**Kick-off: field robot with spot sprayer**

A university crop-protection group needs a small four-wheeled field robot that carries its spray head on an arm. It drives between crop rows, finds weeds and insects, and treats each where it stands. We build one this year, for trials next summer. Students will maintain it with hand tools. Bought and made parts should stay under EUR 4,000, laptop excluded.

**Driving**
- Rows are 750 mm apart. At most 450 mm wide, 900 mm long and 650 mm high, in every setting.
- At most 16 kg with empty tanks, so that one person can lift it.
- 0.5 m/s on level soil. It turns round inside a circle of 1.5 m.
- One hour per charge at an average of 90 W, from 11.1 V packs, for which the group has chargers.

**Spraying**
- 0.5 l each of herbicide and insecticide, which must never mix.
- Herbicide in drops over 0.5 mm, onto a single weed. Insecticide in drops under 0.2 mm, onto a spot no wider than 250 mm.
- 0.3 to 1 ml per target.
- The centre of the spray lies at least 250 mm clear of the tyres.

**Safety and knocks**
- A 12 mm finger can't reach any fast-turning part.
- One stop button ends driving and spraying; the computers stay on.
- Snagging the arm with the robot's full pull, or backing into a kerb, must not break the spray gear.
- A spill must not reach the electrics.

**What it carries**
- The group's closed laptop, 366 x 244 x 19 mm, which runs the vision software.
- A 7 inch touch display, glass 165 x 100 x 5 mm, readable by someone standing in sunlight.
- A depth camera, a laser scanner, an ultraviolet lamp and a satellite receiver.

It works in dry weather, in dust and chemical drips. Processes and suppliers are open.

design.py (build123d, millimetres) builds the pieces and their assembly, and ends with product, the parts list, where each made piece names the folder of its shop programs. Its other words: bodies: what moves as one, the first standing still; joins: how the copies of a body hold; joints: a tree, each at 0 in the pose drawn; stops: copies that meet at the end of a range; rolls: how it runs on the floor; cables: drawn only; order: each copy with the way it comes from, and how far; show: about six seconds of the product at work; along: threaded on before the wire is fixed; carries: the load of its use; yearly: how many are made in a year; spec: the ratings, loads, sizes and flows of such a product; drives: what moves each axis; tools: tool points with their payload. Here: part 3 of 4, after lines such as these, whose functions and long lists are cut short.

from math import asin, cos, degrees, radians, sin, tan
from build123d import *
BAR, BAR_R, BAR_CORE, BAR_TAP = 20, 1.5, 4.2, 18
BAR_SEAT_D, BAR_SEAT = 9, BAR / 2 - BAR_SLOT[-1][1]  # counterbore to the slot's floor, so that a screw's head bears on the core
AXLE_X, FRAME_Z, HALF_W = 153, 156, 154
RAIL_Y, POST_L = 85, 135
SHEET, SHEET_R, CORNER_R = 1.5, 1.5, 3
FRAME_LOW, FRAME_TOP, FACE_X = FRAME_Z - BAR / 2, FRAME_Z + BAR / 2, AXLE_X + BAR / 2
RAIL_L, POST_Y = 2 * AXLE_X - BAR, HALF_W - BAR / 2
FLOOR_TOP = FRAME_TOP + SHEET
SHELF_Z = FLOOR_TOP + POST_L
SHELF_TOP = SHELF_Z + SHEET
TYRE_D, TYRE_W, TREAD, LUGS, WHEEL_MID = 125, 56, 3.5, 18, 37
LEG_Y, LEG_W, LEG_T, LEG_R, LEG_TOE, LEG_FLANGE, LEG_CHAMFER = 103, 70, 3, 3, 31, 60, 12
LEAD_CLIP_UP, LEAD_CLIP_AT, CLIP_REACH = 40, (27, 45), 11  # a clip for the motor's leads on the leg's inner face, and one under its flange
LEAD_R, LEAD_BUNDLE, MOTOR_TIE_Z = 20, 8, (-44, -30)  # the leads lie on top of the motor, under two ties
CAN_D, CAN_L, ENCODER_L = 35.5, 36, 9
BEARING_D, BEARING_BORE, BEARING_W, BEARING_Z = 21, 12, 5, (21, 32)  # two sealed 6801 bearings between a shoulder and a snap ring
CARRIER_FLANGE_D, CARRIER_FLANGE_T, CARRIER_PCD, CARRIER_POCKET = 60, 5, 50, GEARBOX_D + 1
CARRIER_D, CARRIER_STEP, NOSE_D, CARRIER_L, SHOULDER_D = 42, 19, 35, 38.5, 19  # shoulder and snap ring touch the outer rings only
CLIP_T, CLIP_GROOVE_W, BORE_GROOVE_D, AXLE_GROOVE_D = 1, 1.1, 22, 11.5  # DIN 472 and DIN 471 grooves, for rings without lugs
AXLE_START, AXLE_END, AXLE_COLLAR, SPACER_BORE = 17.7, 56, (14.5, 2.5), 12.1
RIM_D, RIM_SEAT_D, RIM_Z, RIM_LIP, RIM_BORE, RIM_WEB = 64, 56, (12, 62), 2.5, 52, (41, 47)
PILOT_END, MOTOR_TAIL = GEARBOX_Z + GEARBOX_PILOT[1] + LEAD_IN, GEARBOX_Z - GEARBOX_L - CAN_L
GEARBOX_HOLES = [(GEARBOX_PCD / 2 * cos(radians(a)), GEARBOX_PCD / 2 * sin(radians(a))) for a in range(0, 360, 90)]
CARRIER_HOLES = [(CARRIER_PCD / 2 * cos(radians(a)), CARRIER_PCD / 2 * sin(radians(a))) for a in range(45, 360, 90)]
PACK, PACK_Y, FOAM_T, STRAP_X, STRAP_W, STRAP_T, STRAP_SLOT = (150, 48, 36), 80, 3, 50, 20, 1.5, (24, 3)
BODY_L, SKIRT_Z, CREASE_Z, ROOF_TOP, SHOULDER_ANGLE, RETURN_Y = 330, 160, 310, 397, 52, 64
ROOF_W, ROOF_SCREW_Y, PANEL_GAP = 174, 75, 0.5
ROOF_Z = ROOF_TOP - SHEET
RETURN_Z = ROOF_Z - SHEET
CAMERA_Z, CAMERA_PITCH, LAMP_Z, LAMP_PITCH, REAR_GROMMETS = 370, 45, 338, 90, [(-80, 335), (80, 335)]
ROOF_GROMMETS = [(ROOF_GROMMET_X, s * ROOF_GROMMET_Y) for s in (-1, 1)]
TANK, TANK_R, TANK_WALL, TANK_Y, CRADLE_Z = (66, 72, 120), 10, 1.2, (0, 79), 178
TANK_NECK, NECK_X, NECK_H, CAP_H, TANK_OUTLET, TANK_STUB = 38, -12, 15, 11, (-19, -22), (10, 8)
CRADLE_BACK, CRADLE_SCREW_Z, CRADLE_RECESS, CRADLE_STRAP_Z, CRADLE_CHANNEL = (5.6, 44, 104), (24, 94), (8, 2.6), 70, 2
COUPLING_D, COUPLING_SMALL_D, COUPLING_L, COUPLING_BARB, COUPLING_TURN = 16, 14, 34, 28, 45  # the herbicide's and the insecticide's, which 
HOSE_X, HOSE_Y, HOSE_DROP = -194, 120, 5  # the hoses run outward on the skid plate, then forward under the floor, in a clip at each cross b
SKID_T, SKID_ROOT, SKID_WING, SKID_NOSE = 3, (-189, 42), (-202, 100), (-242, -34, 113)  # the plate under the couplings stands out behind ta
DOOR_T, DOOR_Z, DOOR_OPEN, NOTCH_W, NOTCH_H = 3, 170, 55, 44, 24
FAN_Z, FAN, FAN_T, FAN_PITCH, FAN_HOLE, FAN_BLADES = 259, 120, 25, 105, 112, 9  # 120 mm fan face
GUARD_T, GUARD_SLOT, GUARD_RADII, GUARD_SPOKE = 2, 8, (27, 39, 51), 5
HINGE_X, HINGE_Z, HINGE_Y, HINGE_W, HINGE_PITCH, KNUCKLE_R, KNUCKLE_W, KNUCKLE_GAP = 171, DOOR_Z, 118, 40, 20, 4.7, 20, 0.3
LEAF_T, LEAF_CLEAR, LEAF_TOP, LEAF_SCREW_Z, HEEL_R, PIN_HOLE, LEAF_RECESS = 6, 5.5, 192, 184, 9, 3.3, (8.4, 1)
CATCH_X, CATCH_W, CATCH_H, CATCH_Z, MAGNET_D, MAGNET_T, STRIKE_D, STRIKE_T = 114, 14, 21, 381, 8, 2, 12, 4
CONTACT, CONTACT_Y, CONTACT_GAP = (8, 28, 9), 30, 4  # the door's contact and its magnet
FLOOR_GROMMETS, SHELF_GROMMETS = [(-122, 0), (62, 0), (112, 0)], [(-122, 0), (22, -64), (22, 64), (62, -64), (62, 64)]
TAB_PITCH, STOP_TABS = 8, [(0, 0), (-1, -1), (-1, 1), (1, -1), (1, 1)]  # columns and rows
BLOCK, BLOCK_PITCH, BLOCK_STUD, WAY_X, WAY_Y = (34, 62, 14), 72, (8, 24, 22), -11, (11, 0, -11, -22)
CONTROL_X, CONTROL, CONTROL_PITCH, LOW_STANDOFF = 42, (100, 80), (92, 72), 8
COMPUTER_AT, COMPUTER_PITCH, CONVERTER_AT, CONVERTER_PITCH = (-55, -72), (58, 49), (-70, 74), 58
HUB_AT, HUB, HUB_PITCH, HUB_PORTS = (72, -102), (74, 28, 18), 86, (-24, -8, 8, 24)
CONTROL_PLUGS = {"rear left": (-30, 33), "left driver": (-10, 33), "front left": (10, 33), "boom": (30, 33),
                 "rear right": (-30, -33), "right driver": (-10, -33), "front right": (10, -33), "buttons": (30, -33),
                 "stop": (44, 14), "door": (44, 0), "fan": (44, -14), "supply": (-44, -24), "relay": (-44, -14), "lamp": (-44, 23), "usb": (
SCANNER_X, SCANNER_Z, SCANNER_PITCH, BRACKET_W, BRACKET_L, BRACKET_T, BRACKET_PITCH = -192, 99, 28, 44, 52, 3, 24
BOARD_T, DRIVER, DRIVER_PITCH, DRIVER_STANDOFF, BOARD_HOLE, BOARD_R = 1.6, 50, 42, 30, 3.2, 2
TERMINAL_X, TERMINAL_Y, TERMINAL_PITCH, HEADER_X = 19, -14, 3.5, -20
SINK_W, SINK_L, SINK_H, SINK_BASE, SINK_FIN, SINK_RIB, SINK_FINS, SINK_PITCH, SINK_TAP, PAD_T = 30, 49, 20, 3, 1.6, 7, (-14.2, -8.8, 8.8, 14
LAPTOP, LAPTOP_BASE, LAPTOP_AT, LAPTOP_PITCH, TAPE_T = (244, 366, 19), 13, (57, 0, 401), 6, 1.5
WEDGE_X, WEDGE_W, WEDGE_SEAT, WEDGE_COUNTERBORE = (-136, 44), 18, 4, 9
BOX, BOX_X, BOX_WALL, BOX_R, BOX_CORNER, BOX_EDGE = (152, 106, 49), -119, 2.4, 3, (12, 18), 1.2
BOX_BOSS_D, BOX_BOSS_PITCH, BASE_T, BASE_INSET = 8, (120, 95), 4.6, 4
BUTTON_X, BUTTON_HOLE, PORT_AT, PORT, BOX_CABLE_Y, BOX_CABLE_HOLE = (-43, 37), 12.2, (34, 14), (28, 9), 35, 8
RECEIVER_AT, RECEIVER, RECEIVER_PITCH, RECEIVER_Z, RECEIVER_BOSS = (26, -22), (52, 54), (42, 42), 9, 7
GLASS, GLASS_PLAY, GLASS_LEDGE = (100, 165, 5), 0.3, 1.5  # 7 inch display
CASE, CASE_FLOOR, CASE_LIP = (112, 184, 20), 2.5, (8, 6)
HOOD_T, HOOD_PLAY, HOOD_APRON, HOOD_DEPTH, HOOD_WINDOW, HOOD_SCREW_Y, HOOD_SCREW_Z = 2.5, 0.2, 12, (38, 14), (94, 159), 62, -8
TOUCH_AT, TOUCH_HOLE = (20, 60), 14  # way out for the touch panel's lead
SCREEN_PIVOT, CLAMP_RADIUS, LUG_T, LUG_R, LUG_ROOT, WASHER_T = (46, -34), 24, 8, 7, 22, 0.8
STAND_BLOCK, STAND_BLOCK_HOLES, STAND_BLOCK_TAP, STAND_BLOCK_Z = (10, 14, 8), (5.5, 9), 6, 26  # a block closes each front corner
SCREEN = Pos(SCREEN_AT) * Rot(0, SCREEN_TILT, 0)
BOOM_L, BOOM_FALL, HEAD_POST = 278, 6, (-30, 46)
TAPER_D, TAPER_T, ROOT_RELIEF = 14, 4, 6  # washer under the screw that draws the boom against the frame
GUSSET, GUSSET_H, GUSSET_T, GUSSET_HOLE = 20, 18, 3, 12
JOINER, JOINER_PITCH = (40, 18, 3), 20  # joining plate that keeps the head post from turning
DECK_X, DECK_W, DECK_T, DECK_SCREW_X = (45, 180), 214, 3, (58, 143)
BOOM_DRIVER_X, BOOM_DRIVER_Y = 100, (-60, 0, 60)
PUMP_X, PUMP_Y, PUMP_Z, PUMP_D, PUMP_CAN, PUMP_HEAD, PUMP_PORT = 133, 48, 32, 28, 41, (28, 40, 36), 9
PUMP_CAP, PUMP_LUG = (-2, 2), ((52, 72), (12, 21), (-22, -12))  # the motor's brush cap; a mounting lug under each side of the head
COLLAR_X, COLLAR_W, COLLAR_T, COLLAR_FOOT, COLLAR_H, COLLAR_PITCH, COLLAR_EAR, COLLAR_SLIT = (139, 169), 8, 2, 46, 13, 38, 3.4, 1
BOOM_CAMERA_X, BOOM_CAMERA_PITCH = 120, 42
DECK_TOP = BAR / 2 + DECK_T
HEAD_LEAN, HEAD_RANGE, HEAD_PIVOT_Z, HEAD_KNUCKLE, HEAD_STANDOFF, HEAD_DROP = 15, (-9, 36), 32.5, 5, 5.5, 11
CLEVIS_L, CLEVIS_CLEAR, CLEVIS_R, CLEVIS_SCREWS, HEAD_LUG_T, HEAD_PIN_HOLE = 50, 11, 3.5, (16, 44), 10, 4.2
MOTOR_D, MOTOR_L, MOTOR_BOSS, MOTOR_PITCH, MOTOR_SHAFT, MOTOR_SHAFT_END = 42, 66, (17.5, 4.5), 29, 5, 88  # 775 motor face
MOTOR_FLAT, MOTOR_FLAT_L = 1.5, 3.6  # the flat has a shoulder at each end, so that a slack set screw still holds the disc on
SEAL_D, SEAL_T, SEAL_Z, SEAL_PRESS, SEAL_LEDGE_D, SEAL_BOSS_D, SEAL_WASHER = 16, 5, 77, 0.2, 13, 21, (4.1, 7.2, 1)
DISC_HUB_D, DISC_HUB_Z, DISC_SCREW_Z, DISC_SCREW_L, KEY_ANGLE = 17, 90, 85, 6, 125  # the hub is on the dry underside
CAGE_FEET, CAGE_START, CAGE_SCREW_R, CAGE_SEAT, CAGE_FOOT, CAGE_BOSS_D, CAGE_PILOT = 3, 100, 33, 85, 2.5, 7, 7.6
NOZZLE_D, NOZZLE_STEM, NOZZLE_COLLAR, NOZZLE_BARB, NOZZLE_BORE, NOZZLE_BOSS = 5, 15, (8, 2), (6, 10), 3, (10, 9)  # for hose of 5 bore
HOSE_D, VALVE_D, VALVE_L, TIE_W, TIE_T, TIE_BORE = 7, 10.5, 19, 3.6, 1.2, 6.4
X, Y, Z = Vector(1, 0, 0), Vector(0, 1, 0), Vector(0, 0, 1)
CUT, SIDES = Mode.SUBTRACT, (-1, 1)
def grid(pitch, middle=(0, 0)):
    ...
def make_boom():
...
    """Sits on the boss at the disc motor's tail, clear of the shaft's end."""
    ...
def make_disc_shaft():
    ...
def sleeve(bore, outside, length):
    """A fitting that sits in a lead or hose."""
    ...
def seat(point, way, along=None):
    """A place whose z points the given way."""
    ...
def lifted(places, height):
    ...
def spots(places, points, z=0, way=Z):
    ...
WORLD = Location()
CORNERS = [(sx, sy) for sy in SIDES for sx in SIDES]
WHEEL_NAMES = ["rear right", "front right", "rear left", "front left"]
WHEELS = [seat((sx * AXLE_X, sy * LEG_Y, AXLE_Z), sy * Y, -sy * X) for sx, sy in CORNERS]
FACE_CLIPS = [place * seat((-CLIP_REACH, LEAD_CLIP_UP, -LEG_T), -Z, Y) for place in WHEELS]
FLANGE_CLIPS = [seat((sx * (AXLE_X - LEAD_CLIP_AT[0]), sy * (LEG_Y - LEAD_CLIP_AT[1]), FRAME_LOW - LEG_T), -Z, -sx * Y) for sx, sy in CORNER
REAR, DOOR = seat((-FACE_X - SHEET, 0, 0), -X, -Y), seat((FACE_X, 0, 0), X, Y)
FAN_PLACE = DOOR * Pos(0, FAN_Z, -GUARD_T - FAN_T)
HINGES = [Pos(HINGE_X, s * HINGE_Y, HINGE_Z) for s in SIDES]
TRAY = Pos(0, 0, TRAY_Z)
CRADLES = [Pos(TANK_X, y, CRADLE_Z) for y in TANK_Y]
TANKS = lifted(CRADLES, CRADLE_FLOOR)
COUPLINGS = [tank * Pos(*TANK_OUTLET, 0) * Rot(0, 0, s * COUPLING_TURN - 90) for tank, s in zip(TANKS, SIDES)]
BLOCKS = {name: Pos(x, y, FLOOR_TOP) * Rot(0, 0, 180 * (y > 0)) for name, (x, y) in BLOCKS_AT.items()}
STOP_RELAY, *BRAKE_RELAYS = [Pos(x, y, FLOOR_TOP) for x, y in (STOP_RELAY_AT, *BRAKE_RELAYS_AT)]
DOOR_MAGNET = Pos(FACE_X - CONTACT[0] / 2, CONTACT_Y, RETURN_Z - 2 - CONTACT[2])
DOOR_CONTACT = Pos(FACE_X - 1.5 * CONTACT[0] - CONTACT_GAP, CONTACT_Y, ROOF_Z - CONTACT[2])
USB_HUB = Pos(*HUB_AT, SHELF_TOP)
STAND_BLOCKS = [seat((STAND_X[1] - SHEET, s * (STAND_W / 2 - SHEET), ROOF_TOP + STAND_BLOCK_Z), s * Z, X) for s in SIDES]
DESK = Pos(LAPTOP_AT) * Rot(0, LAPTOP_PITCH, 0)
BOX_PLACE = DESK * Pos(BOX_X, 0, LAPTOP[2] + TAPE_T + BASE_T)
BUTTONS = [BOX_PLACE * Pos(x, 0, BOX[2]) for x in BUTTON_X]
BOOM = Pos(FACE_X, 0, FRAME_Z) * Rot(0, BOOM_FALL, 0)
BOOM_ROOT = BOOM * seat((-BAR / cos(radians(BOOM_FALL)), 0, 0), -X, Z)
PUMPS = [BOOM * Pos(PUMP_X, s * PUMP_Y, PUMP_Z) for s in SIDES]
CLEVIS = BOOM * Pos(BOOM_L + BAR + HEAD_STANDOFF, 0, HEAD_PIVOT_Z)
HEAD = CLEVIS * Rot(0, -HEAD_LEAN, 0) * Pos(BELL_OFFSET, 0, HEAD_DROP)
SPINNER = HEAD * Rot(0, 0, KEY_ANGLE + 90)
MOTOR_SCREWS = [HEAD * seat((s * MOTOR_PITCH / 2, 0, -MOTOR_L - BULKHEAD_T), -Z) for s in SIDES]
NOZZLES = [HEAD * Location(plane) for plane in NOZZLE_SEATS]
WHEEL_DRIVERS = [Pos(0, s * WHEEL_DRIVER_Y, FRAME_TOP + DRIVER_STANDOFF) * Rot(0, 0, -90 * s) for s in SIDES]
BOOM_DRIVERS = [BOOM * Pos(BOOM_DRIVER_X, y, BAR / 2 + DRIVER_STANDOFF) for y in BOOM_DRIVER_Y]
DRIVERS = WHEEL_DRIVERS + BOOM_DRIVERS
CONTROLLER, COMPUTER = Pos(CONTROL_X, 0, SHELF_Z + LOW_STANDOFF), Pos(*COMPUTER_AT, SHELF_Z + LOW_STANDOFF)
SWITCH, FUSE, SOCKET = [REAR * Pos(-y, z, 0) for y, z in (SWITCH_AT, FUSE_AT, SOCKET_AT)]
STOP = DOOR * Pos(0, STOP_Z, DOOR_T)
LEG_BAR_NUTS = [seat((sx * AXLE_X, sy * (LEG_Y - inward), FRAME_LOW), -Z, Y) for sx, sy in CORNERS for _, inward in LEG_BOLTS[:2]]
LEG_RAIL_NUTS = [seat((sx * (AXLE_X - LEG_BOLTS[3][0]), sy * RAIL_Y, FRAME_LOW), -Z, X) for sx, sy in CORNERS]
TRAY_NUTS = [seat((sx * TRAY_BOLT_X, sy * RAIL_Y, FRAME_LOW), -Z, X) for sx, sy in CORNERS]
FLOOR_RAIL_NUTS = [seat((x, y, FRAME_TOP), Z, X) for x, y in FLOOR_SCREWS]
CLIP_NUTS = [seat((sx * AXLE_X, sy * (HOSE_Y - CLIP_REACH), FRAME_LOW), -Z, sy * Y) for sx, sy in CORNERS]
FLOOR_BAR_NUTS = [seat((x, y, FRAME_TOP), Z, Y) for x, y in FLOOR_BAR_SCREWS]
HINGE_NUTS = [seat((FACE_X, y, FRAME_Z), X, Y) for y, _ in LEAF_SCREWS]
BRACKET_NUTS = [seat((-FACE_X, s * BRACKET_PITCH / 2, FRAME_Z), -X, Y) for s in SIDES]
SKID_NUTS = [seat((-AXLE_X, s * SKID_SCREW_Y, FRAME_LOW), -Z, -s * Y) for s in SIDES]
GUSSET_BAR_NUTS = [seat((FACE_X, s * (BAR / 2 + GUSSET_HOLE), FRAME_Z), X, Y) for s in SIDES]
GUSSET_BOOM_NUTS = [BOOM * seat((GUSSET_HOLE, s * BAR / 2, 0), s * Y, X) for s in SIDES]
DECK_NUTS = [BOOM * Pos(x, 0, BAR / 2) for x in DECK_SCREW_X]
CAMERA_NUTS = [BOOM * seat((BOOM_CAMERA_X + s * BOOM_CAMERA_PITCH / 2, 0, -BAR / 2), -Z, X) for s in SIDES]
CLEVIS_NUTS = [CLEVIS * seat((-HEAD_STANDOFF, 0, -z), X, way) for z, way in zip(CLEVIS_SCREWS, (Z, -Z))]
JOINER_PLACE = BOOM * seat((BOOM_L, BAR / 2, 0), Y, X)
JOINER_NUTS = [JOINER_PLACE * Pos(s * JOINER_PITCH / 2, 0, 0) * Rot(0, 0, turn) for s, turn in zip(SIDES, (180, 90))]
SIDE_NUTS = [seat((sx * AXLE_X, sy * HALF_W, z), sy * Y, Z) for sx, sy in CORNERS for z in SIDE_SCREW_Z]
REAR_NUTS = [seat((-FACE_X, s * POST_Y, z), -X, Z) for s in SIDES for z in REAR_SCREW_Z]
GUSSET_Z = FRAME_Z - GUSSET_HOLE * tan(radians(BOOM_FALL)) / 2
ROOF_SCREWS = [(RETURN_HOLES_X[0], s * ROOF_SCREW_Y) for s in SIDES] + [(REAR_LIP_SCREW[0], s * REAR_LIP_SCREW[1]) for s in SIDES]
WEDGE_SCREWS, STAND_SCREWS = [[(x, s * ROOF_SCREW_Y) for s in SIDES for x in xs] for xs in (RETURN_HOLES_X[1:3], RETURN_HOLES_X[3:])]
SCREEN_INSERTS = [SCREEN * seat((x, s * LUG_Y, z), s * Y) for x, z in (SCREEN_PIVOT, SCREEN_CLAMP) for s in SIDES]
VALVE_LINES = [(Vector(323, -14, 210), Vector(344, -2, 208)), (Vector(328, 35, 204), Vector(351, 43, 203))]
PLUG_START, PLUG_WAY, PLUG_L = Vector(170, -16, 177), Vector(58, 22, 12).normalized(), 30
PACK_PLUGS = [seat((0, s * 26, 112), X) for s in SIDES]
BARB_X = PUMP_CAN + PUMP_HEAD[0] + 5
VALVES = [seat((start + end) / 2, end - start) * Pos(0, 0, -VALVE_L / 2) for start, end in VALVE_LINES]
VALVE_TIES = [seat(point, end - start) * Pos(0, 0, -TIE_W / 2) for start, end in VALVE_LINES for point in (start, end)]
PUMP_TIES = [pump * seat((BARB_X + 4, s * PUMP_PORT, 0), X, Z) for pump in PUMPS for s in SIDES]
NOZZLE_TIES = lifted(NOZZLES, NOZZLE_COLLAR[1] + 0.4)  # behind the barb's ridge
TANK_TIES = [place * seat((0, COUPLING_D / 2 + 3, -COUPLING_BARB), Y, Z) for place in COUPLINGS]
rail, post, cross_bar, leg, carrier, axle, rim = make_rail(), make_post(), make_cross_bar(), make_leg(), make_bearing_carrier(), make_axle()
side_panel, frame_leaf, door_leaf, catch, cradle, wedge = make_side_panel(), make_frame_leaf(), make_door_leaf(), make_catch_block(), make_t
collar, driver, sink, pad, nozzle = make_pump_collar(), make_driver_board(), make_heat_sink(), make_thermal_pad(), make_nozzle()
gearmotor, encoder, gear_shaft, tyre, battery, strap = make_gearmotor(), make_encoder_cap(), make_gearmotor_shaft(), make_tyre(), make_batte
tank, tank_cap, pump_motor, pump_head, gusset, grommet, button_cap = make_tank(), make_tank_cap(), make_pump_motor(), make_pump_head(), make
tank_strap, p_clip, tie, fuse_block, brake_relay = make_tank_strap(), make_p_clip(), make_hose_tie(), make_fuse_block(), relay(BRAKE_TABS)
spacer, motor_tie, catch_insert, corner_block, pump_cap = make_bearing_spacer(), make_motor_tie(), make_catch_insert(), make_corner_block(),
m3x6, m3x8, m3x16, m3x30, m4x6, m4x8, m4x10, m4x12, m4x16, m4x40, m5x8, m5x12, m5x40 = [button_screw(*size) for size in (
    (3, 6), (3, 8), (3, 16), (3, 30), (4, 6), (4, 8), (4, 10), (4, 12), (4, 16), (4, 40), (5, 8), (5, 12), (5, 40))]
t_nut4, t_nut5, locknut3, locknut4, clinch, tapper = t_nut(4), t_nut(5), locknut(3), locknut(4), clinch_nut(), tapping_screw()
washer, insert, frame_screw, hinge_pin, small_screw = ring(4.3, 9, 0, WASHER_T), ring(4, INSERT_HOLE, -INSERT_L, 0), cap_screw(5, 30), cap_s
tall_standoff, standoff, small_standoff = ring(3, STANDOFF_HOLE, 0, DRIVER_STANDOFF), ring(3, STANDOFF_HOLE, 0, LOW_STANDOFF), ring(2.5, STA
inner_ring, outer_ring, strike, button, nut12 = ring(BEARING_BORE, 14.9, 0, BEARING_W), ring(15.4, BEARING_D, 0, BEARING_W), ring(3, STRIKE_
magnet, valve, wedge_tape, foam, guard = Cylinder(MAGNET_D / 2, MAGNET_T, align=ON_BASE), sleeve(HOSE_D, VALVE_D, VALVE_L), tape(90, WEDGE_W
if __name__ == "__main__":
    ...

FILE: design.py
    seal_washer, bore_clip, axle_clip, pack_plug = ring(*SEAL_WASHER[:2], 0, SEAL_WASHER[2]), circlip(SHOULDER_D, BORE_GROOVE_D), circlip(AXLE_GROOVE_D, AXLE_COLLAR[0]), sleeve(6, 14, PLUG_L)
    assembly = Compound(children=[
        *[Pos(s * AXLE_X, 0, FRAME_Z) * Rot(0, 0, 90 * s) * cross_bar for s in SIDES],  # Cross bar
        *[Pos(-RAIL_L / 2, s * RAIL_Y, FRAME_Z) * rail for s in SIDES],  # Rail
        *[Pos(sx * AXLE_X, sy * POST_Y, FLOOR_TOP) * Rot(0, -90, 0) * post for sx, sy in CORNERS],  # Post
        *[seat((sx * (FACE_X - BAR_SEAT), sy * RAIL_Y, FRAME_Z), sx * X) * frame_screw for sx in SIDES for sy in SIDES],  # Rail screw
        *[seat((sx * AXLE_X, sy * POST_Y, FRAME_LOW + BAR_SEAT), -Z) * frame_screw for sx, sy in CORNERS],  # Post screw
        *[place * t_nut5 for place in LEG_RAIL_NUTS],  # Rail nut M5
        *[place * t_nut4 for place in TRAY_NUTS + FLOOR_RAIL_NUTS],  # Rail nut M4
        *[place * t_nut5 for place in LEG_BAR_NUTS + GUSSET_BAR_NUTS],  # Bar nut M5
        *[place * t_nut4 for place in FLOOR_BAR_NUTS + HINGE_NUTS + BRACKET_NUTS + CLIP_NUTS + SKID_NUTS],  # Bar nut M4
        *[place * t_nut4 for place in SIDE_NUTS + REAR_NUTS],  # Post nut
        *[place * leg for place in WHEELS],  # Leg
        *[place * m5x8 for place in lifted(LEG_BAR_NUTS + LEG_RAIL_NUTS, LEG_T)],  # Leg screw
        *[place * Rot(0, 0, -90) * p_clip for place in CLIP_NUTS],  # Hose clip
        *[place * m4x6 for place in lifted(CLIP_NUTS, SHEET)],  # Hose clip screw
        *[place * p_clip for place in FACE_CLIPS + FLANGE_CLIPS],  # Lead clip
        *[place * m4x6 for place in lifted(FACE_CLIPS + FLANGE_CLIPS, SHEET)],  # Lead clip screw
        *[place * gearmotor for place in WHEELS],  # Gearmotor
        *[place * encoder for place in WHEELS],  # Encoder cap
        *[place * Pos(0, 0, z) * motor_tie for place in WHEELS for z in MOTOR_TIE_Z],  # Motor tie
        *[place * gear_shaft for place in WHEELS],  # Gearmotor shaft
        *[place * m3x30 for place in spots(WHEELS, GEARBOX_HOLES, CARRIER_L)],  # Gearmotor screw
        *[place * carrier for place in WHEELS],  # Bearing carrier
        *[place * m3x8 for place in spots(WHEELS, CARRIER_HOLES, CARRIER_FLANGE_T)],  # Carrier screw
        *[place * Pos(0, 0, z) * outer_ring for place in WHEELS for z in BEARING_Z],  # Bearing outer ring
        *[place * Pos(0, 0, z) * inner_ring for place in WHEELS for z in BEARING_Z],  # Bearing inner ring
        *[place * spacer for place in WHEELS],  # Bearing spacer
        *[place * bore_clip for place in lifted(WHEELS, BEARING_Z[0] - CLIP_T)],  # Circlip
        *[place * axle for place in WHEELS],  # Axle
        *[place * axle_clip for place in lifted(WHEELS, BEARING_Z[0] - CLIP_T)],  # Axle clip
        *[place * rim for place in WHEELS],  # Rim
        *[place * tyre for place in lifted(WHEELS, WHEEL_MID)],  # Tyre
        *[place * washer for place in lifted(WHEELS, RIM_WEB[1])],  # Wheel washer
        *[place * locknut4 for place in lifted(WHEELS, RIM_WEB[1] + WASHER_T)],  # Wheel nut
        TRAY * make_battery_tray(),  # Battery tray-1
        *[TRAY * Pos(0, s * PACK_Y, SHEET) * foam for s in SIDES],  # Foam pad
        *[TRAY * Pos(0, s * PACK_Y, SHEET + FOAM_T) * battery for s in SIDES],  # Battery
        *[TRAY * Pos(sx * STRAP_X, sy * PACK_Y, 0) * strap for sx, sy in CORNERS],  # Battery strap
        *[place * pack_plug for place in PACK_PLUGS],  # Battery plug
        *[place * m4x6 for place in lifted(TRAY_NUTS, SHEET)],  # Tray screw
        Pos(0, 0, FRAME_TOP) * make_floor(),  # Floor-1
        *[place * m4x6 for place in lifted(FLOOR_RAIL_NUTS + FLOOR_BAR_NUTS, SHEET)],  # Floor screw
        *[place * clinch for place in spots([WORLD], FLOOR_CLINCH, FRAME_TOP, -Z)],  # Floor nut
        *[place * grommet for place in spots([WORLD], FLOOR_GROMMETS, FRAME_TOP)],  # Floor grommet
        *[place * fuse_block for place in BLOCKS.values()],  # Fuse block
        *[place * m4x10 for place in spots([WORLD], BLOCK_SCREWS, FLOOR_TOP + 4)],  # Block screw
        STOP_RELAY * relay(STOP_TABS),  # Stop relay-1
        *[place * brake_relay for place in BRAKE_RELAYS],  # Brake relay
        *[place * m4x8 for place in spots([WORLD], RELAY_SCREWS, FLOOR_TOP + 2)],  # Relay screw
        *[place * tall_standoff for place in spots(DRIVERS, grid((DRIVER_PITCH, DRIVER_PITCH)), -DRIVER_STANDOFF)],  # Driver standoff
        *[place * driver for place in DRIVERS],  # Driver board
        *[place * pad for place in lifted(DRIVERS, -PAD_T)],  # Thermal pad
        *[place * sink for place in lifted(DRIVERS, -PAD_T)],  # Heat sink
        *[place * m3x8 for place in spots(DRIVERS, SINK_SCREWS, BOARD_T)],  # Sink screw
        *[place * m3x6 for place in spots(DRIVERS, grid((DRIVER_PITCH, DRIVER_PITCH)), BOARD_T)],  # Driver screw
        Pos(0, 0, SHELF_Z) * make_shelf(),  # Shelf-1
        *[Pos(sx * AXLE_X, sy * POST_Y, SHELF_TOP) * m5x12 for sx, sy in CORNERS],  # Shelf screw
        *[place * grommet for place in spots([WORLD], SHELF_GROMMETS, SHELF_Z)],  # Shelf grommet
        *[place * standoff for place in spots([WORLD], CONTROL_POSTS, SHELF_Z)],  # Control standoff
        CONTROLLER * make_control_board(),  # Control board-1
        *[place * m3x6 for place in spots([CONTROLLER], grid(CONTROL_PITCH), BOARD_T)],  # Control screw
        *[place * small_standoff for place in spots([WORLD], COMPUTER_POSTS, SHELF_Z)],  # Computer standoff
        COMPUTER * make_computer(),  # Computer-1
        *[place * small_screw for place in spots([COMPUTER], grid(COMPUTER_PITCH), BOARD_T)],  # Computer screw
        *[place * clinch for place in spots([WORLD], SHELF_CLINCH, SHELF_Z, -Z)],  # Shelf nut
        Pos(*CONVERTER_AT, SHELF_TOP) * make_converter(),  # Converter-1
        *[place * m4x8 for place in spots([WORLD], CONVERTER_SCREWS, SHELF_TOP + 2)],  # Converter screw
        USB_HUB * make_hub(),  # USB hub-1
        *[place * m4x8 for place in spots([WORLD], HUB_SCREWS, SHELF_TOP + 2)],  # Hub screw
        Pos(-FACE_X, 0, 0) * make_rear_wall(),  # Rear wall-1
        *[place * m4x6 for place in lifted(REAR_NUTS, SHEET)],  # Wall screw
        *[place * grommet for place in spots([REAR], REAR_GROMMETS, -SHEET)],  # Wall grommet
        REAR * Pos(0, CAMERA_Z, 0) * make_depth_camera(),  # Depth camera-1
        *[REAR * seat((s * CAMERA_PITCH / 2, CAMERA_Z, -SHEET), -Z) * m3x6 for s in SIDES],  # Camera screw
        REAR * Pos(0, LAMP_Z, 0) * make_lamp(),  # Ultraviolet lamp-1
        *[REAR * seat((s * LAMP_PITCH / 2, LAMP_Z, -SHEET), -Z) * m4x8 for s in SIDES],  # Lamp screw
        SWITCH * make_toggle(),  # Main switch-1
        SWITCH * seat((0, 0, -SHEET), -Z) * nut12,  # Switch nut-1
        FUSE * panel_unit(19, 15, 36, 10),  # Fuse holder-1
        FUSE * seat((0, 0, -SHEET), -Z) * panel_nut(15),  # Fuse nut-1
        SOCKET * panel_unit(11, 8, 14, 2),  # Charging socket-1
        SOCKET * seat((0, 0, -SHEET), -Z) * panel_nut(8),  # Socket nut-1
        *[seat((-FACE_X, y, z), X) * clinch for y, z in CRADLE_SCREWS],  # Wall nut
        *[place * cradle for place in CRADLES],  # Tank cradle
        *[REAR * Pos(-y, z, CRADLE_BACK[0] - CRADLE_RECESS[1]) * m4x8 for y, z in CRADLE_SCREWS],  # Cradle screw
        *[place * tank for place in TANKS],  # Tank
        *[place * Pos(NECK_X, 0, TANK[2] + NECK_H) * tank_cap for place in TANKS],  # Tank cap
        *[place * tank_strap for place in lifted(CRADLES, CRADLE_STRAP_Z)],  # Tank strap
        COUPLINGS[0] * make_tank_coupling(COUPLING_SMALL_D),  # Insecticide coupling-1
        COUPLINGS[1] * make_tank_coupling(COUPLING_D),  # Herbicide coupling-1
        *[place * tie for place in TANK_TIES],  # Tank tie
        Pos(-FACE_X, 0, SCANNER_Z) * make_scanner_bracket(),  # Scanner bracket-1
        *[place * m4x8 for place in lifted(BRACKET_NUTS, BRACKET_T)],  # Bracket screw
        Pos(0, 0, FRAME_LOW - SKID_T) * make_skid_plate(),  # Skid plate-1
        *[place * m4x8 for place in lifted(SKID_NUTS, SKID_T)],  # Skid screw
        Pos(SCANNER_X, 0, SCANNER_Z + BRACKET_T) * make_scanner(),  # Laser scanner-1
        *[place * m3x8 for place in spots([WORLD], grid((SCANNER_PITCH, SCANNER_PITCH), (SCANNER_X, 0)), SCANNER_Z, -Z)],  # Scanner screw
        *[Pos(0, s * HALF_W, SKIRT_Z) * Rot(0, 0, 90 + 90 * s) * side_panel for s in SIDES],  # Side panel
        *[place * m4x6 for place in lifted(SIDE_NUTS, SHEET)],  # Side screw
        *[place * clinch for place in spots([WORLD], ROOF_SCREWS + WEDGE_SCREWS, RETURN_Z, -Z)],  # Roof nut
        Pos(0, 0, ROOF_Z) * make_roof(),  # Roof-1
        *[place * m4x6 for place in spots([WORLD], ROOF_SCREWS, ROOF_TOP)],  # Roof screw
        *[place * grommet for place in spots([WORLD], ROOF_GROMMETS, ROOF_Z)],  # Roof grommet
        DOOR_CONTACT * tape(*CONTACT),  # Door contact-1
        *[Pos(0, s * ROOF_SCREW_Y, RETURN_Z) * catch for s in SIDES],  # Catch block
        *[place * catch_insert for place in spots([WORLD], STAND_SCREWS, RETURN_Z)],  # Catch insert
        *[place * magnet for place in spots([DOOR], STRIKES, -STRIKE_T, -Z)],  # Magnet
        *[place * frame_leaf for place in HINGES],  # Frame leaf
        *[place * m4x12 for place in lifted(HINGE_NUTS, HINGE_X - FACE_X - LEAF_RECESS[1])],  # Hinge screw
        *[place * seat((0, s * HINGE_W / 2, 0), s * Y) * hinge_pin for place, s in zip(HINGES, SIDES)],  # Hinge pin
        *[place * seat((0, -s * HINGE_W / 2, 0), -s * Y) * locknut3 for place, s in zip(HINGES, SIDES)],  # Hinge nut
        DOOR * make_door(),  # Door-1
        *[place * door_leaf for place in HINGES],  # Door leaf
        *[place * m4x16 for place in spots([DOOR], LEAF_SCREWS, DOOR_T + LEAF_T)],  # Leaf screw
        *[place * locknut4 for place in spots([DOOR], LEAF_SCREWS, 0, -Z)],  # Leaf nut
        *[place * strike for place in spots([DOOR], STRIKES, 0, -Z)],  # Strike
        *[place * m3x6 for place in spots([DOOR], STRIKES, DOOR_T)],  # Strike screw
        DOOR_MAGNET * tape(*CONTACT),  # Contact magnet-1
        DOOR * Pos(0, FAN_Z, DOOR_T) * make_fan_ring(),  # Fan ring-1
        *[place * guard for place in (FAN_PLACE * Pos(0, 0, FAN_T), FAN_PLACE * Pos(0, 0, -GUARD_T))],  # Fan guard
        FAN_PLACE * make_fan_frame(),  # Fan frame-1
        FAN_PLACE * make_fan_rotor(),  # Fan rotor-1
        *[place * m4x40 for place in spots([DOOR], FAN_SCREWS, DOOR_T)],  # Fan screw
        *[place * locknut4 for place in spots([DOOR], FAN_SCREWS, -2 * GUARD_T - FAN_T, -Z)],  # Fan nut
        STOP * panel_unit(24, 19, 40, 7),  # Stop switch-1
        STOP * make_mushroom(),  # Stop mushroom-1
        STOP * seat((0, 0, -DOOR_T), -Z) * panel_nut(19),  # Stop nut-1
        *[Pos(0, s * ROOF_SCREW_Y, ROOF_TOP) * wedge for s in SIDES],  # Laptop wedge
        *[place * m4x10 for place in spots([WORLD], WEDGE_SCREWS, ROOF_TOP + WEDGE_SEAT)],  # Wedge screw
        *[DESK * Pos(BOX_X, s * ROOF_SCREW_Y, -TAPE_T) * wedge_tape for s in SIDES],  # Laptop tape
        DESK * make_laptop_base(),  # Laptop base-1
        DESK * make_laptop_lid(),  # Laptop lid-1
        DESK * Pos(BOX_X, 0, LAPTOP[2]) * tape(100, 50),  # Box tape-1
        BOX_PLACE * make_box_base(),  # Box base-1
        BOX_PLACE * make_button_box(),  # Button box-1
        *[place * tapper for place in spots([BOX_PLACE], grid(BOX_BOSS_PITCH), -2, -Z)],  # Box screw
        BOX_PLACE * Pos(*RECEIVER_AT, RECEIVER_Z) * make_receiver(),  # Receiver-1
        *[place * tapper for place in spots([BOX_PLACE], grid(RECEIVER_PITCH, RECEIVER_AT), RECEIVER_Z + BOARD_T)],  # Receiver screw
        BUTTONS[0] * button,  # Start button-1
        BUTTONS[0] * button_cap,  # Green cap-1
        BUTTONS[1] * button,  # Halt button-1
        BUTTONS[1] * button_cap,  # Red cap-1
        *[place * nut12 for place in spots(BUTTONS, [(0, 0)], -BOX_WALL, -Z)],  # Button nut
        Pos(0, 0, ROOF_TOP) * make_screen_stand(),  # Screen stand-1
        *[place * m4x12 for place in spots([WORLD], STAND_SCREWS, ROOF_TOP + SHEET)],  # Stand screw
        *[place * corner_block for place in STAND_BLOCKS],  # Stand block
        *[place * seat((SHEET, -STAND_BLOCK_HOLES[1], 0), X) * m3x6 for place in STAND_BLOCKS],  # Stand front screw
        *[place * seat((-STAND_BLOCK_HOLES[0], SHEET, 0), Y) * m3x6 for place in STAND_BLOCKS],  # Stand cheek screw
        SCREEN * make_screen_case(),  # Screen case-1
        SCREEN * make_display(),  # Display-1
        SCREEN * make_video_plug(),  # Video plug-1
        SCREEN * make_screen_hood(),  # Screen hood-1
        *[SCREEN * seat((sx * (CASE[0] / 2 + HOOD_PLAY + HOOD_T), sy * HOOD_SCREW_Y, HOOD_SCREW_Z), sx * X) * tapper for sx in SIDES for sy in SIDES],  # Hood screw
        *[place * insert for place in SCREEN_INSERTS],  # Screen insert
        *[place * washer for place in SCREEN_INSERTS],  # Friction washer
        *[place * m4x8 for place in lifted(SCREEN_INSERTS, WASHER_T + SHEET)],  # Screen screw
        BOOM * make_boom(),  # Boom-1
        *[place * t_nut5 for place in GUSSET_BOOM_NUTS + DECK_NUTS + JOINER_NUTS],  # Boom nut M5
        *[place * t_nut4 for place in CAMERA_NUTS],  # Boom nut M4
        *[seat((FACE_X, s * BAR / 2, GUSSET_Z), s * Z, X) * gusset for s in SIDES],  # Corner bracket
        *[place * m5x8 for place in lifted(GUSSET_BAR_NUTS + GUSSET_BOOM_NUTS, GUSSET_T)],  # Corner screw
        BOOM_ROOT * make_taper_washer(),  # Taper washer-1
        BOOM_ROOT * Pos(0, 0, TAPER_T) * m5x40,  # Boom screw-1
        BOOM * Pos(0, 0, BAR / 2) * make_boom_tray(),  # Boom tray-1
        *[place * m5x8 for place in lifted(DECK_NUTS, DECK_T)],  # Boom tray screw
        BOOM * seat((BOOM_CAMERA_X, 0, -BAR / 2), -Z, X) * make_boom_camera(),  # Boom camera-1
        *[place * m4x8 for place in lifted(CAMERA_NUTS, 3)],  # Boom camera screw
        *[place * pump_motor for place in PUMPS],  # Pump motor
        *[place * pump_cap for place in PUMPS],  # Pump cap
        *[place * pump_head for place in PUMPS],  # Pump head
        *[BOOM * Pos(x, s * PUMP_Y, PUMP_Z) * collar for s in SIDES for x in COLLAR_X],  # Pump collar
        *[place * m3x16 for place in spots([BOOM], COLLAR_SCREWS, DECK_TOP + COLLAR_H)],  # Collar screw
        *[place * valve for place in VALVES],  # Check valve
        *[place * tie for place in VALVE_TIES],  # Valve tie
        *[place * tie for place in PUMP_TIES],  # Pump tie
        seat(PLUG_START, PLUG_WAY) * sleeve(4, 7, PLUG_L),  # Boom plug-1
        seat(PLUG_START + PLUG_WAY * PLUG_L, PLUG_WAY) * sleeve(4, 9, PLUG_L),  # Boom socket-1
        BOOM * seat((BOOM_L + BAR / 2, 0, 0), -X, Z) * make_head_post(),  # Head post-1
        *[place * t_nut4 for place in CLEVIS_NUTS],  # Clevis nut
        CLEVIS * make_clevis(),  # Clevis-1
        *[place * m4x10 for place in lifted(CLEVIS_NUTS, HEAD_STANDOFF)],  # Clevis screw
        BOOM * seat((BOOM_L + BAR - BAR_SEAT, 0, 0), X) * frame_screw,  # Head post screw-1
        JOINER_PLACE * make_joiner(),  # Joining plate-1
        *[place * m5x8 for place in lifted(JOINER_NUTS, JOINER[2])],  # Joining screw
        *[CLEVIS * seat((0, s * HEAD_LUG_T / 2, 0), s * Y) * washer for s in SIDES],  # Lug washer
        *[CLEVIS * seat((0, s * BAR / 2, 0), s * Y) * washer for s in SIDES],  # Tilt washer
        CLEVIS * seat((0, -BAR / 2 - WASHER_T, 0), -Y) * cap_screw(4, 30),  # Tilt screw-1
        CLEVIS * seat((0, BAR / 2 + WASHER_T, 0), Y) * locknut4,  # Tilt nut-1

        HEAD * make_bell(),  # Bell-1
        HEAD * make_disc_motor(),  # Disc motor-1
        HEAD * make_shaft_cap(),  # Shaft cap-1
        SPINNER * make_disc_shaft(),  # Disc shaft-1
        *[place * seal_washer for place in MOTOR_SCREWS],  # Sealing washer
        *[place * m4x10 for place in lifted(MOTOR_SCREWS, SEAL_WASHER[2])],  # Disc motor screw
        HEAD * Pos(0, 0, -SEAL_Z) * ring(MOTOR_SHAFT, SEAL_D, 0, SEAL_T),  # Shaft seal-1
        SPINNER * make_disc(),  # Disc-1
        SPINNER * seat((0, -MOTOR_FLAT - DISC_SCREW_L, -DISC_SCREW_Z), -Y) * set_screw(3, DISC_SCREW_L),  # Disc screw-1
        HEAD * make_disc_guard(),  # Disc guard-1
        *[HEAD * Rot(0, 0, angle) * seat((CAGE_SCREW_R, 0, -CAGE_SEAT - CAGE_FOOT), -Z) * tapper for angle in CAGE_ANGLES],  # Guard screw
        *[place * nozzle for place in NOZZLES],  # Nozzle
        *[place * tie for place in NOZZLE_TIES],  # Nozzle tie
    ])


# Wiring and hoses

def at(place, x=0, y=0, z=0):
    return (place * Pos(x, y, z)).position


def lead(d, finish, *stops, radius=None):
    """A cable along straights with round bends. A body's name among the stops holds for those after it."""
    body, corners = "chassis", []
    for stop in stops:
        if isinstance(stop, str):
            body = stop
        else:
            corners.append((body, Vector(stop)))
    legs = [b - a for (_, a), (_, b) in zip(corners, corners[1:])]
    turns = [0, *[tan(radians(a.get_angle(b)) / 2) for a, b in zip(legs, legs[1:])], 0]
    through = [(*corners[0], legs[0])]
    for k in range(1, len(legs)):
        body, corner = corners[k]
        reach = turns[k] * min(radius or 5 * d, *[legs[j].length / max(turns[j] + turns[j + 1], 0.01) for j in (k - 1, k)])
        through += [(body, corner - legs[k - 1].normalized() * reach, legs[k - 1]), (body, corner + legs[k].normalized() * reach, legs[k])]
    through.append((*corners[-1], legs[-1]))
    through = [now for now, after in zip(through, through[1:]) if (after[1] - now[1]).length > 1] + through[-1:]
    return {"d": d, "finish": finish, "through": [[body, [round(v, 1) for v in point], [round(v, 3) for v in way.normalized()]] for body, point, way in through]}


def to_plug(name, height=35):
    """Down into a socket of the control board."""
    return at(CONTROLLER, *CONTROL_PLUGS[name], height), at(CONTROLLER, *CONTROL_PLUGS[name], BOARD_T + 7)


def through_shelf(grommet, dx, dy, low=262, high=346):
    return [(grommet[0] + dx, grommet[1] + dy, z) for z in (low, high)]


def to_terminal(driver, pole, reach):
    """Into a driver's terminal: poles 0 and 1 take the supply, 2 and 3 the first motor, 4 and 5 the second."""
    return [at(driver, TERMINAL_X + 4.5 + out, TERMINAL_Y + pole * TERMINAL_PITCH, BOARD_T + 4) for out in (reach, 0)]


def to_header(driver, height):
    return [at(driver, HEADER_X, 0, BOARD_T + z) for z in (height, 7)]


def to_way(block_name, way, height):
    """Down onto a fused way of a block."""
    return [at(BLOCKS[block_name], WAY_X, WAY_Y[way], z) for z in (height, BLOCK[2])]


def to_stud(block_name, pole, height):
    """Down onto a block's plus stud (1) or its negative bar (-1)."""
    return [at(BLOCKS[block_name], -pole * BLOCK_STUD[0], BLOCK_STUD[1], z) for z in (height, BLOCK_STUD[2])]


def to_tab(place, column, row, height):
    """Down onto a relay's tab; column -1 is the coil."""
    return [at(place, TAB_PITCH * column, TAB_PITCH * row, z) for z in (height, 36)]


def to_hub(port, height):
    return [at(USB_HUB, HUB_PORTS[port], 0, z) for z in (height, HUB[2] - 1)]


def to_converter(side, y, reach):
    """Side -1 is its input, 1 its output."""
    return [(CONVERTER_AT[0] + side * (16 + out), CONVERTER_AT[1] + y, SHELF_TOP + 10) for out in (reach, 0)]


def to_computer(y, z):
    return [at(COMPUTER, x, y, z) for x in (-84, -54)]


def out_of_box(dy, x):
    """From the button box over the laptop, and down through the roof."""
    return [*[at(BOX_PLACE, BOX[0] / 2 + dx, BOX_CABLE_Y + dy, PORT_AT[1]) for dx in (-14, 45)], (x, 58, 432), (x, 58, 362 - dy)]


def wheel_leads(name, sx, sy):
    """Along the motor, up the leg and under its flange, then through the floor: the motor's to its own contact of the brake relay, the encoder's to the control board."""
    k, hole = CORNERS.index((sx, sy)), FLOOR_GROMMETS[0 if sx < 0 else 2][0]
    face, flange = [at(clip, 0, CLIP_REACH, HOSE_DROP) for clip in (FACE_CLIPS[k], FLANGE_CLIPS[k])]
    top, shelf = at(WHEELS[k], 0, LEAD_R, MOTOR_TAIL), SHELF_GROMMETS[(1 if sx < 0 else 3) + (sy > 0)]
    clipped = [at(WHEELS[k], 0, CAN_D / 2 - 1, MOTOR_TAIL - ENCODER_L + 3), top, Vector(face.X, face.Y, top.Z), face + 20 * Z, flange + sy * 26 * Y, flange - sy * 14 * Y]
    over = [(hole - 3, sy * 4, 240)] if sx < 0 else [(hole + 3, sy * 4, 244), (-20, sy * 34, 244)]
    return [lead(4, BLACK, *[p + sx * 1.5 * X for p in clipped], (hole + 3 * sx, sy * 4, flange.Z), *over, *to_tab(BRAKE_RELAYS[sy > 0], 1, -sx * sy, 74 + 2 * sx), radius=12),
            lead(3, GREY, *[p - sx * 2 * X for p in clipped], (hole - 2 * sx, sy * 4.5, flange.Z), (hole - 2 * sx, sy * 4.5, 252), *through_shelf(shelf, -4, 0), *to_plug(name), radius=12)]


def feed_hose(side, *rest):
    """From a tank's coupling over the skid plate, through both clips, over the battery tray and up to the boom."""
    start, y, low, high = COUPLINGS[side > 0], side * HOSE_Y, FRAME_LOW - HOSE_DROP, FRAME_LOW + 6
    barb = [at(start, 0, out, -COUPLING_BARB) for out in (COUPLING_D / 2, (HOSE_X - start.position.X) / cos(radians(COUPLING_TURN)))]
    under = [(x, y, z) for x, z in ((HOSE_X, FRAME_LOW + 2), (-FACE_X - 4, low), (-135, low), (-107, high), (107, high), (135, low), (FACE_X - 4, low), (186, low - 2))]
    return lead(HOSE_D, HOSE, *barb, *under, (192, side * 88, 170), *rest, radius=70)


def on_boom(*points):
    return [at(BOOM, *point) for point in points]


RED, BLACK, GREY, BLUE, YELLOW, WINE, HOSE = "red plastic", "black plastic", "grey plastic", "#2a55d0 plastic", "#e0b020 plastic", "#7a2430 plastic", "#e4e8e8 plastic"
SOCKET_END = PLUG_START + PLUG_WAY * (2 * PLUG_L + 6)

# Each rail is the plus stud of a fuse block of its own; their negative bars are linked. Links, switch and relay leads are single cores of 4 mm2.
# Battery rail, 11.1 V: two 3S 6 Ah packs with their own protection -> a plug and a 20 A fuse each (twin 2.5 mm2) -> battery block.
#   The packs are charged in place: the socket joins the block through a 5 A fuse.
# Logic rail, 11.1 V: battery block -> 30 A panel fuse -> main switch -> logic block -> 3 A fuse -> control board, and 5 A fuse -> converter.
#   The board feeds the fan (0.2 A), through the stop switch the ultraviolet lamp (0.5 A), and through stop switch and door contact the three relay coils (0.45 A).
#   A stop or an open door also reads as the halt button, so that nothing restarts before the start button is pressed.
#   The board's own 5 V feeds the microcontroller and the four encoders.
#   Its two-core leads can't be swapped: supply JST VH, stop switch Micro-Fit 3.0, door contact JST PH, relays JST XH, lamp JST JWPF, fan KK 254.
# Motor rail, 11.1 V, 23 A peak: logic block -> 40 A stop relay -> motor block -> a 10 A fuse for each wheel driver (twin 1.5 mm2), 7.5 A for the boom (0.75 mm2 throughout).
#   Every motor has a bridge and a current limit of its own. It coasts between pulses and is held back by pulses against its motion, so the limit holds in braking too.
#   A driver reports a motor that is over its rating (60 % of the limit), and the controller switches off when that lasts a second.
#   Left and right driver, two channels of 4.3 A (2.6 N m): each -> a contact of the side's brake relay -> one gearmotor, 2.5 A at its rating. With its coil off, the relay
#   parts the motors from the driver and shorts them, so they brake after a stop, with the door open and with the supply off.
#   Boom drivers, one channel in use: each pump 1 A, disc motor 4 A. One pump runs at a time, in bursts of 0.2 to 1 s, against its nozzle's orifice.
#   The left one gives herbicide as a jet of coarse drops, with the disc at rest. The right one gives insecticide in fine drops, once the disc turns at 9,000 rpm.
# 5 V rail, 5 A: converter -> computer, display and USB hub. The computer takes the depth camera, the control board and the hub on USB, and the laptop on its network jack.
#   The hub takes the scanner, the boom camera, the receiver and the touch panel. The laptop runs on its own battery.
CABLES = [
    # Supply
    *[lead(6, RED, (-26, s * (PACK_Y - PACK[1] / 2), 112), at(plug, z=-26), at(plug, z=PLUG_L + 2), at(plug, z=FLOOR_GROMMETS[1][0] - 8), (FLOOR_GROMMETS[1][0], s * 3.4, 142),
           (FLOOR_GROMMETS[1][0], s * 3.4, 224 + 7 * s), *to_way("battery", s > 0, 56 + 7 * s)) for s, plug in zip(SIDES, PACK_PLUGS)],
    lead(3, BLACK, at(SOCKET, z=-14), at(SOCKET, z=-50), (-40, -130, 270), *to_way("battery", 2, 90)),
    lead(4, RED, *to_stud("battery", 1, 112)[::-1], at(FUSE, z=-200), at(FUSE, z=-36)),
    lead(4, RED, at(FUSE, 0, -7.5, -28), at(FUSE, 0, -32, -28), at(SWITCH, 0, -32, -20), at(SWITCH, 0, -6, -20)),
    lead(4, RED, at(SWITCH, z=-26), at(SWITCH, z=-62), (0, -104, 256), *to_stud("logic", 1, 76)),
    lead(4, RED, at(BLOCKS["logic"], -BLOCK_STUD[0] - 2.5, BLOCK_STUD[1], 18), (42, -82, 185.5), (42, -40, 212), (42, 70, 212), *to_tab(STOP_RELAY, 1, -1, 62)),
    lead(4, RED, *to_tab(STOP_RELAY, 1, 1, 62)[::-1], *to_stud("motor", 1, 50)),
    lead(4, BLACK, *to_stud("battery", -1, 42)[::-1], (101, -62, 209.5), *to_stud("logic", -1, 42)),
    lead(4, BLACK, at(BLOCKS["battery"], BLOCK_STUD[0], BLOCK_STUD[1] + 2.5, 18), (124, -60, 185.5), (96, -30, 192), (96, 40, 209.5), *to_stud("motor", -1, 42)),
    # Wheels
    *[lead(5, RED, *to_way("motor", k, 68 + 16 * k)[::-1], (70, 50 + 14 * k, 232 + 3 * k), to_terminal(driver, 0.5, 28)[0] + 32 * Z, *to_terminal(driver, 0.5, 28)) for k, driver in enumerate(WHEEL_DRIVERS)],
    *[lead(4, BLACK, *to_terminal(driver, pole, 18)[::-1], to_terminal(driver, pole, 18)[0] + (32 + 3 * row) * Z, *to_tab(place, 1 / 3, row, 64 + 3 * row))
      for driver, place in zip(WHEEL_DRIVERS, BRAKE_RELAYS) for pole, row in zip((2.5, 4.5), SIDES)],
    *[cable for name, corner in zip(WHEEL_NAMES, CORNERS) for cable in wheel_leads(name, *corner)],
    *[lead(3, GREY, *to_header(WHEEL_DRIVERS[k], 35)[::-1], *through_shelf(SHELF_GROMMETS[1 + k], 4, 0), *to_plug(name)) for k, name in enumerate(("right driver", "left driver"))],
    lead(3, BLACK, *to_tab(STOP_RELAY, -1, -1, 70)[::-1], *through_shelf(SHELF_GROMMETS[2], 0, 4, high=354), *to_plug("relay", 44)),
    lead(3, BLACK, *to_tab(STOP_RELAY, -1, 1, 56)[::-1], (-10, 142, 250), *to_tab(BRAKE_RELAYS[1], -1, 1, 84)),
    lead(3, BLACK, *to_tab(BRAKE_RELAYS[1], -1, -1, 56)[::-1], *to_tab(BRAKE_RELAYS[0], -1, 1, 56)),
    # Control
    lead(3, RED, *to_way("logic", 0, 66)[::-1], *through_shelf(SHELF_GROMMETS[1], 0, -4, low=268, high=338), *to_plug("supply", 28)),
    lead(3, RED, *to_way("logic", 1, 100)[::-1], *through_shelf(SHELF_GROMMETS[0], 3, 3, low=274, high=334), (-112, 44, 334), *to_converter(-1, 0, 26)),
    lead(3, BLACK, (-176, -60, LAMP_Z), (-176, -80, LAMP_Z), (-140, -80, LAMP_Z), (-120, -40, 362), *to_plug("lamp", 52)),
    lead(4, BLACK, (-182, 45, CAMERA_Z), (-182, 80, CAMERA_Z), (-182, 80, 335), (-142, 80, 335), *to_computer(18, 13)),
    lead(3, BLACK, (SCANNER_X, 19.5, 112), (SCANNER_X, 42, 112), (-150, 36, 125), (-127, 0, 130), (-127, 0, 372), (0, -80, 372), *to_hub(0, 60)),
    lead(3, BLACK, *on_boom((BOOM_CAMERA_X - 15, 8, -20), (20, 8, -22)), (112, 0, 132), (112, 0, 262), *through_shelf(SHELF_GROMMETS[3], 2, -4, low=274, high=352), *to_hub(1, 48)),
    lead(3, BLACK, at(CONTROLLER, *CONTROL_PLUGS["usb"], 14), (-60, 4, 325), (-135, -30, 350), *to_computer(0, 13)),
    lead(4, BLACK, *[at(USB_HUB, -HUB[0] / 2 - out, -6, 12) for out in (0, 30)], (-60, -112, 338), (-150, -104, 338), (-150, -66, 316), *to_computer(18, 5)),
    lead(3, RED, *to_converter(1, -16, 24)[::-1], (-25, 0, 348), at(COMPUTER, 18, -52, 35), at(COMPUTER, 18, -52, 3.5), at(COMPUTER, 18, -28, 3.5)),
    lead(3, RED, *to_converter(1, -10, 34)[::-1], (-16, 0, 342), (-6, -70, 330), *[at(USB_HUB, -HUB[0] / 2 - out, 6, 12) for out in (30, 0)]),
    lead(4, BLUE, at(DESK, 0, 62, 8), (90, 62, 409), (90, 62, 380), (-136, -70, 380), (-140, -90, 350), *to_computer(-18, 8)),
    lead(3, GREY, at(BUTTONS[0], 6, 0, -14), at(BUTTONS[1], -6, 0, -14)),
    lead(3, GREY, at(BUTTONS[1], 0, 6, -14), at(BUTTONS[1], 0, BOX_CABLE_Y - 2, -14), *out_of_box(-2, 94), *to_plug("buttons")),
    lead(3, BLACK, at(BOX_PLACE, RECEIVER_AT[0], RECEIVER_AT[1] + 12.5, PORT_AT[1]), at(BOX_PLACE, RECEIVER_AT[0], BOX_CABLE_Y + 2, PORT_AT[1]), *out_of_box(2, 90), (80, -20, 368), *to_hub(2, 56)),
    lead(3, BLACK, "screen", *[at(SCREEN, *TOUCH_AT, z) for z in (-GLASS[2] - BOARD_T, -45)], "chassis", (93, 66, 432), (93, 66, 376), (100, 0, 372), *to_hub(3, 60)),
    lead(3, BLACK, "screen", at(SCREEN, -5, -116, -12), at(SCREEN, -5, -132, -12), "chassis", (72, -142, 462), (88, -104, 448), (88, -61, 432), (88, -61, 366),
         at(COMPUTER, 4, -52, 30), at(COMPUTER, 4, -52, 3.5), at(COMPUTER, 4, -28, 3.5)),
    *[lead(2, colour, "screen", at(SCREEN, x, -79.5, -12), at(SCREEN, x, -104, -12), "chassis", (x + 96, -108, 452), (x + 82, -62, 424), (x + 82, -62, 368),
           (10, 60 + x, 364), *to_converter(1, x, 30), radius=25) for colour, x in ((RED, 13), (BLACK, 10))],
    lead(3, BLACK, "door", at(STOP, 9.5, 0, -32), at(STOP, 68, 0, -32), (150, 68, 318), (150, 68, 194), "chassis", (126, 50, 180), (80, 56, 190), *through_shelf(SHELF_GROMMETS[4], 2, 4, high=352), *to_plug("stop", 40)),
    lead(3, BLACK, "door", (148, -FAN / 2, 235), (148, -72, 235), (148, -72, 194), "chassis", (132, -48, 176), (72, -50, 180), *through_shelf(SHELF_GROMMETS[3], 3, 3), *to_plug("fan")),
    lead(3, GREY, *[at(DOOR_CONTACT, -CONTACT[0] / 2 - out, 0, 4) for out in (0, 24)], *to_plug("door", 48)),
    # Boom
    lead(4, RED, *to_way("motor", 2, 98)[::-1], (84, 24, 262), (84, -24, 226), PLUG_START - PLUG_WAY * 40 + 8 * Z, PLUG_START - PLUG_WAY * 14, SOCKET_END),
    *[lead(2, colour, SOCKET_END, *on_boom((66, y / 4 + 8 + 2 * pole, 58), (104, y * 0.7 + 3 + 3 * pole, 61), (132, y + TERMINAL_Y + TERMINAL_PITCH * pole, 62)), *to_terminal(driver, pole, 7.5), radius=25)
      for plus, y, driver in zip((WINE, BLUE, WINE), BOOM_DRIVER_Y, BOOM_DRIVERS) for pole, colour in enumerate((BLACK, plus))],
    *[lead(2, colour, *to_plug("boom")[::-1], *through_shelf(SHELF_GROMMETS[4], 2 * k, -3)[::-1], (120, 6 + 3 * k, 184), (180, 6 + 3 * k, 178), *on_boom((55, y / 3 + 4, 52)), *to_header(driver, 24), radius=14)
      for k, (colour, y, driver) in enumerate(zip((WINE, YELLOW, BLUE), BOOM_DRIVER_Y, BOOM_DRIVERS))],
    *[lead(2, colour, *to_terminal(driver, 2.5 + s * k / 2, 11 - 2 * k)[::-1], *on_boom((135 - 2 * k, s * 90, 47 - k), (127, s * 93, 24 + 4 * k), (127, s * 70, 24 + 4 * k), (119, s * 66, 27 + 5 * k)),
           at(pump, -14, s * 8, 5 * k), at(pump, PUMP_CAP[0], s * 8, 5 * k), radius=10) for s, driver, pump in zip(SIDES, BOOM_DRIVERS[::2], PUMPS) for k, colour in zip(SIDES, (BLACK, WINE))],
    lead(3, BLACK, *to_terminal(BOOM_DRIVERS[1], 2.5, 18)[::-1], *on_boom((175, 10, 17), (245, 14, 16), (278, 20, 42)), "head", at(HEAD, -22, 20, 16), at(HEAD, 0, 16, 18), at(HEAD, 0, 16, 4)),
    # Hoses: tank, check valve, pump, nozzle
    feed_hose(-1, (242, -54, 206), (290, -33, 214), VALVE_LINES[0][0] * 1.4 - VALVE_LINES[0][1] * 0.4, *VALVE_LINES[0], VALVE_LINES[0][1] * 3.2 - VALVE_LINES[0][0] * 2.2, (438, -8, 190),
              at(PUMPS[0], BARB_X + 52, PUMP_PORT), at(PUMPS[0], BARB_X, PUMP_PORT)),
    feed_hose(1, (238, 34, 208), VALVE_LINES[1][0] * 2.2 - VALVE_LINES[1][1] * 1.2, *VALVE_LINES[1], VALVE_LINES[1][1] * 1.6 - VALVE_LINES[1][0] * 0.6, (406, 34, 208),
              at(PUMPS[1], BARB_X + 53, PUMP_PORT), at(PUMPS[1], BARB_X, PUMP_PORT)),
    lead(HOSE_D, HOSE, at(PUMPS[0], BARB_X, -PUMP_PORT), at(PUMPS[0], BARB_X + 37, -PUMP_PORT), (458, -90, 172), "head", at(NOZZLES[0], z=27), at(NOZZLES[0], z=NOZZLE_COLLAR[1]), radius=40),
    lead(HOSE_D, HOSE, at(PUMPS[1], BARB_X, -PUMP_PORT), at(PUMPS[1], BARB_X + 24, -PUMP_PORT), (445, 62, 174), "head", at(NOZZLES[1], z=80), at(NOZZLES[1], z=NOZZLE_COLLAR[1]), radius=60),
]


# The product

def some(name, first, last=None):
    return [f"{name}-{k}" for k in range(first, (last or first) + 1)]


def first(count, *names):
    return [copy for name in names for copy in some(name, 1, count)]


def put(copies, way=None, travel=30, **more):
    return {"put": [copies] if isinstance(copies, str) else copies, **({"from": [round(v, 5) for v in way], "travel": travel} if way else {}), **more}


def aside(name, way, travel, *steps):
    """A group that is built on the bench, then put on."""
    return [{"group": name, "steps": list(steps)}, put("@" + name, way, travel)]


def axis(place, way=Z):
    return at(place, *way) - place.position


def made(folder, material, finish):
    return {"folder": folder, "material": material, "finish": finish}


def unit(name, finish, material, grams, threads=(), **more):
    return {"bought": name, "finish": finish, "material": material, "grams": grams, **({"threads": list(threads)} if threads else {}), **more}


def thread(d, pitch, start, depth, male=False):
    return {"male": male, "d": d, "pitch": pitch, "from": list(start), "to": [start[0], start[1], start[2] + depth]}


def stock(size, *names, **more):
    return {name: {"bought": size, **more} for name in names}


def hinge(name, on, moves, place, way, **more):
    return {"name": name, "type": "hinge", "on": on, "moves": moves, "at": list(place), "axis": list(way), **more}


def leg_steps(k, side):
    """A leg gets its two clips on the bench; the leads are laid into them later."""
    return aside(f"leg {k}", -Z, 30, put(f"Leg-{k}"), put(f"Lead clip-{k}", -side * Y), put(f"Lead clip screw-{k}", -side * Y), put(f"Lead clip-{k + 4}", -Z, 15), put(f"Lead clip screw-{k + 4}", -Z, 15))


def drive_steps(k, side):
    """One wheel drive. The bearings are pressed onto the axle by their inner rings, then slide into the carrier with it; the whole goes through its leg."""
    def of(name, each=1):
        return some(name, (k - 1) * each + 1, k * each)
    out, (inner, outer) = side * Y, [[f"Bearing outer ring-{n}", f"Bearing inner ring-{n}"] for n in (2 * k - 1, 2 * k)]
    shaft = aside(f"axle {k}", -out, 60, put(of("Axle")), put(outer, -out), put(of("Bearing spacer"), -out), put(inner, -out), put(of("Axle clip"), -out))
    return [*aside(f"drive {k}", out, 80, put(of("Bearing carrier")), *shaft, put(of("Circlip"), -out),
                   put(of("Gearmotor") + of("Encoder cap") + of("Gearmotor shaft"), -out, 40), put(of("Gearmotor screw", 4), out, 35)),
            put(of("Carrier screw", 4), out, 40), put(of("Motor tie", 2), in_place="tied")]


def wheel_steps(k, side):
    return [*aside(f"wheel {k}", side * Y, 70, put(f"Rim-{k}"), put(f"Tyre-{k}", side * Y, 60)), put(f"Wheel washer-{k}", side * Y), put(f"Wheel nut-{k}", side * Y)]


def driver_steps(k):
    up = axis(DRIVERS[k - 1])
    return [*aside(f"driver {k}", up, 40, put(f"Heat sink-{k}"), put(f"Thermal pad-{k}", up), put(f"Driver board-{k}", up), put(some("Sink screw", 2 * k - 1, 2 * k), up)),
            put(some("Driver screw", 4 * k - 3, 4 * k), up)]


PROFILE, PANEL, ANODISED, POWDER = "aluminium 6063-T6", "aluminium 5052-H32", "#d8dde2 anodised aluminium", "#101114 paint"
GEARMOTOR = "DC planetary gear motor 36 mm 12 V 100:1 110 rpm, 1.5 N m at 2.5 A, 9 A stall, with Hall encoder"
DISC_MOTOR, FAN_UNIT, PUMP = "DC motor 775 12 V 10000 rpm 30 W, ball bearings", "fan 120 x 25 with brushless motor 12 V 2 W", "diaphragm pump 385 12 V 6 W, 1.5 l/min"
STOP_UNIT, LAPTOP_UNIT, BOOM_CONNECTOR = "emergency stop switch 19 mm, latching, closed contact 5 A", "laptop 15.6 inch, closed", "inline connector pair 2-pole 15 A"
ALONG, UP, DESK_UP, HEAD_UP, SCREEN_UP, SCREEN_DOWN = axis(BOOM, X), axis(BOOM), axis(DESK), axis(HEAD), axis(SCREEN), axis(SCREEN, X)
LIQUIDS = ["Insecticide", "Herbicide"]  # in the order of the tanks; each name is engraved by hand in its tank and cap, which isn't modelled
WHEEL_PIECES = ["Gearmotor shaft", "Axle", "Bearing spacer", "Axle clip", "Rim", "Tyre", "Wheel washer", "Wheel nut"]
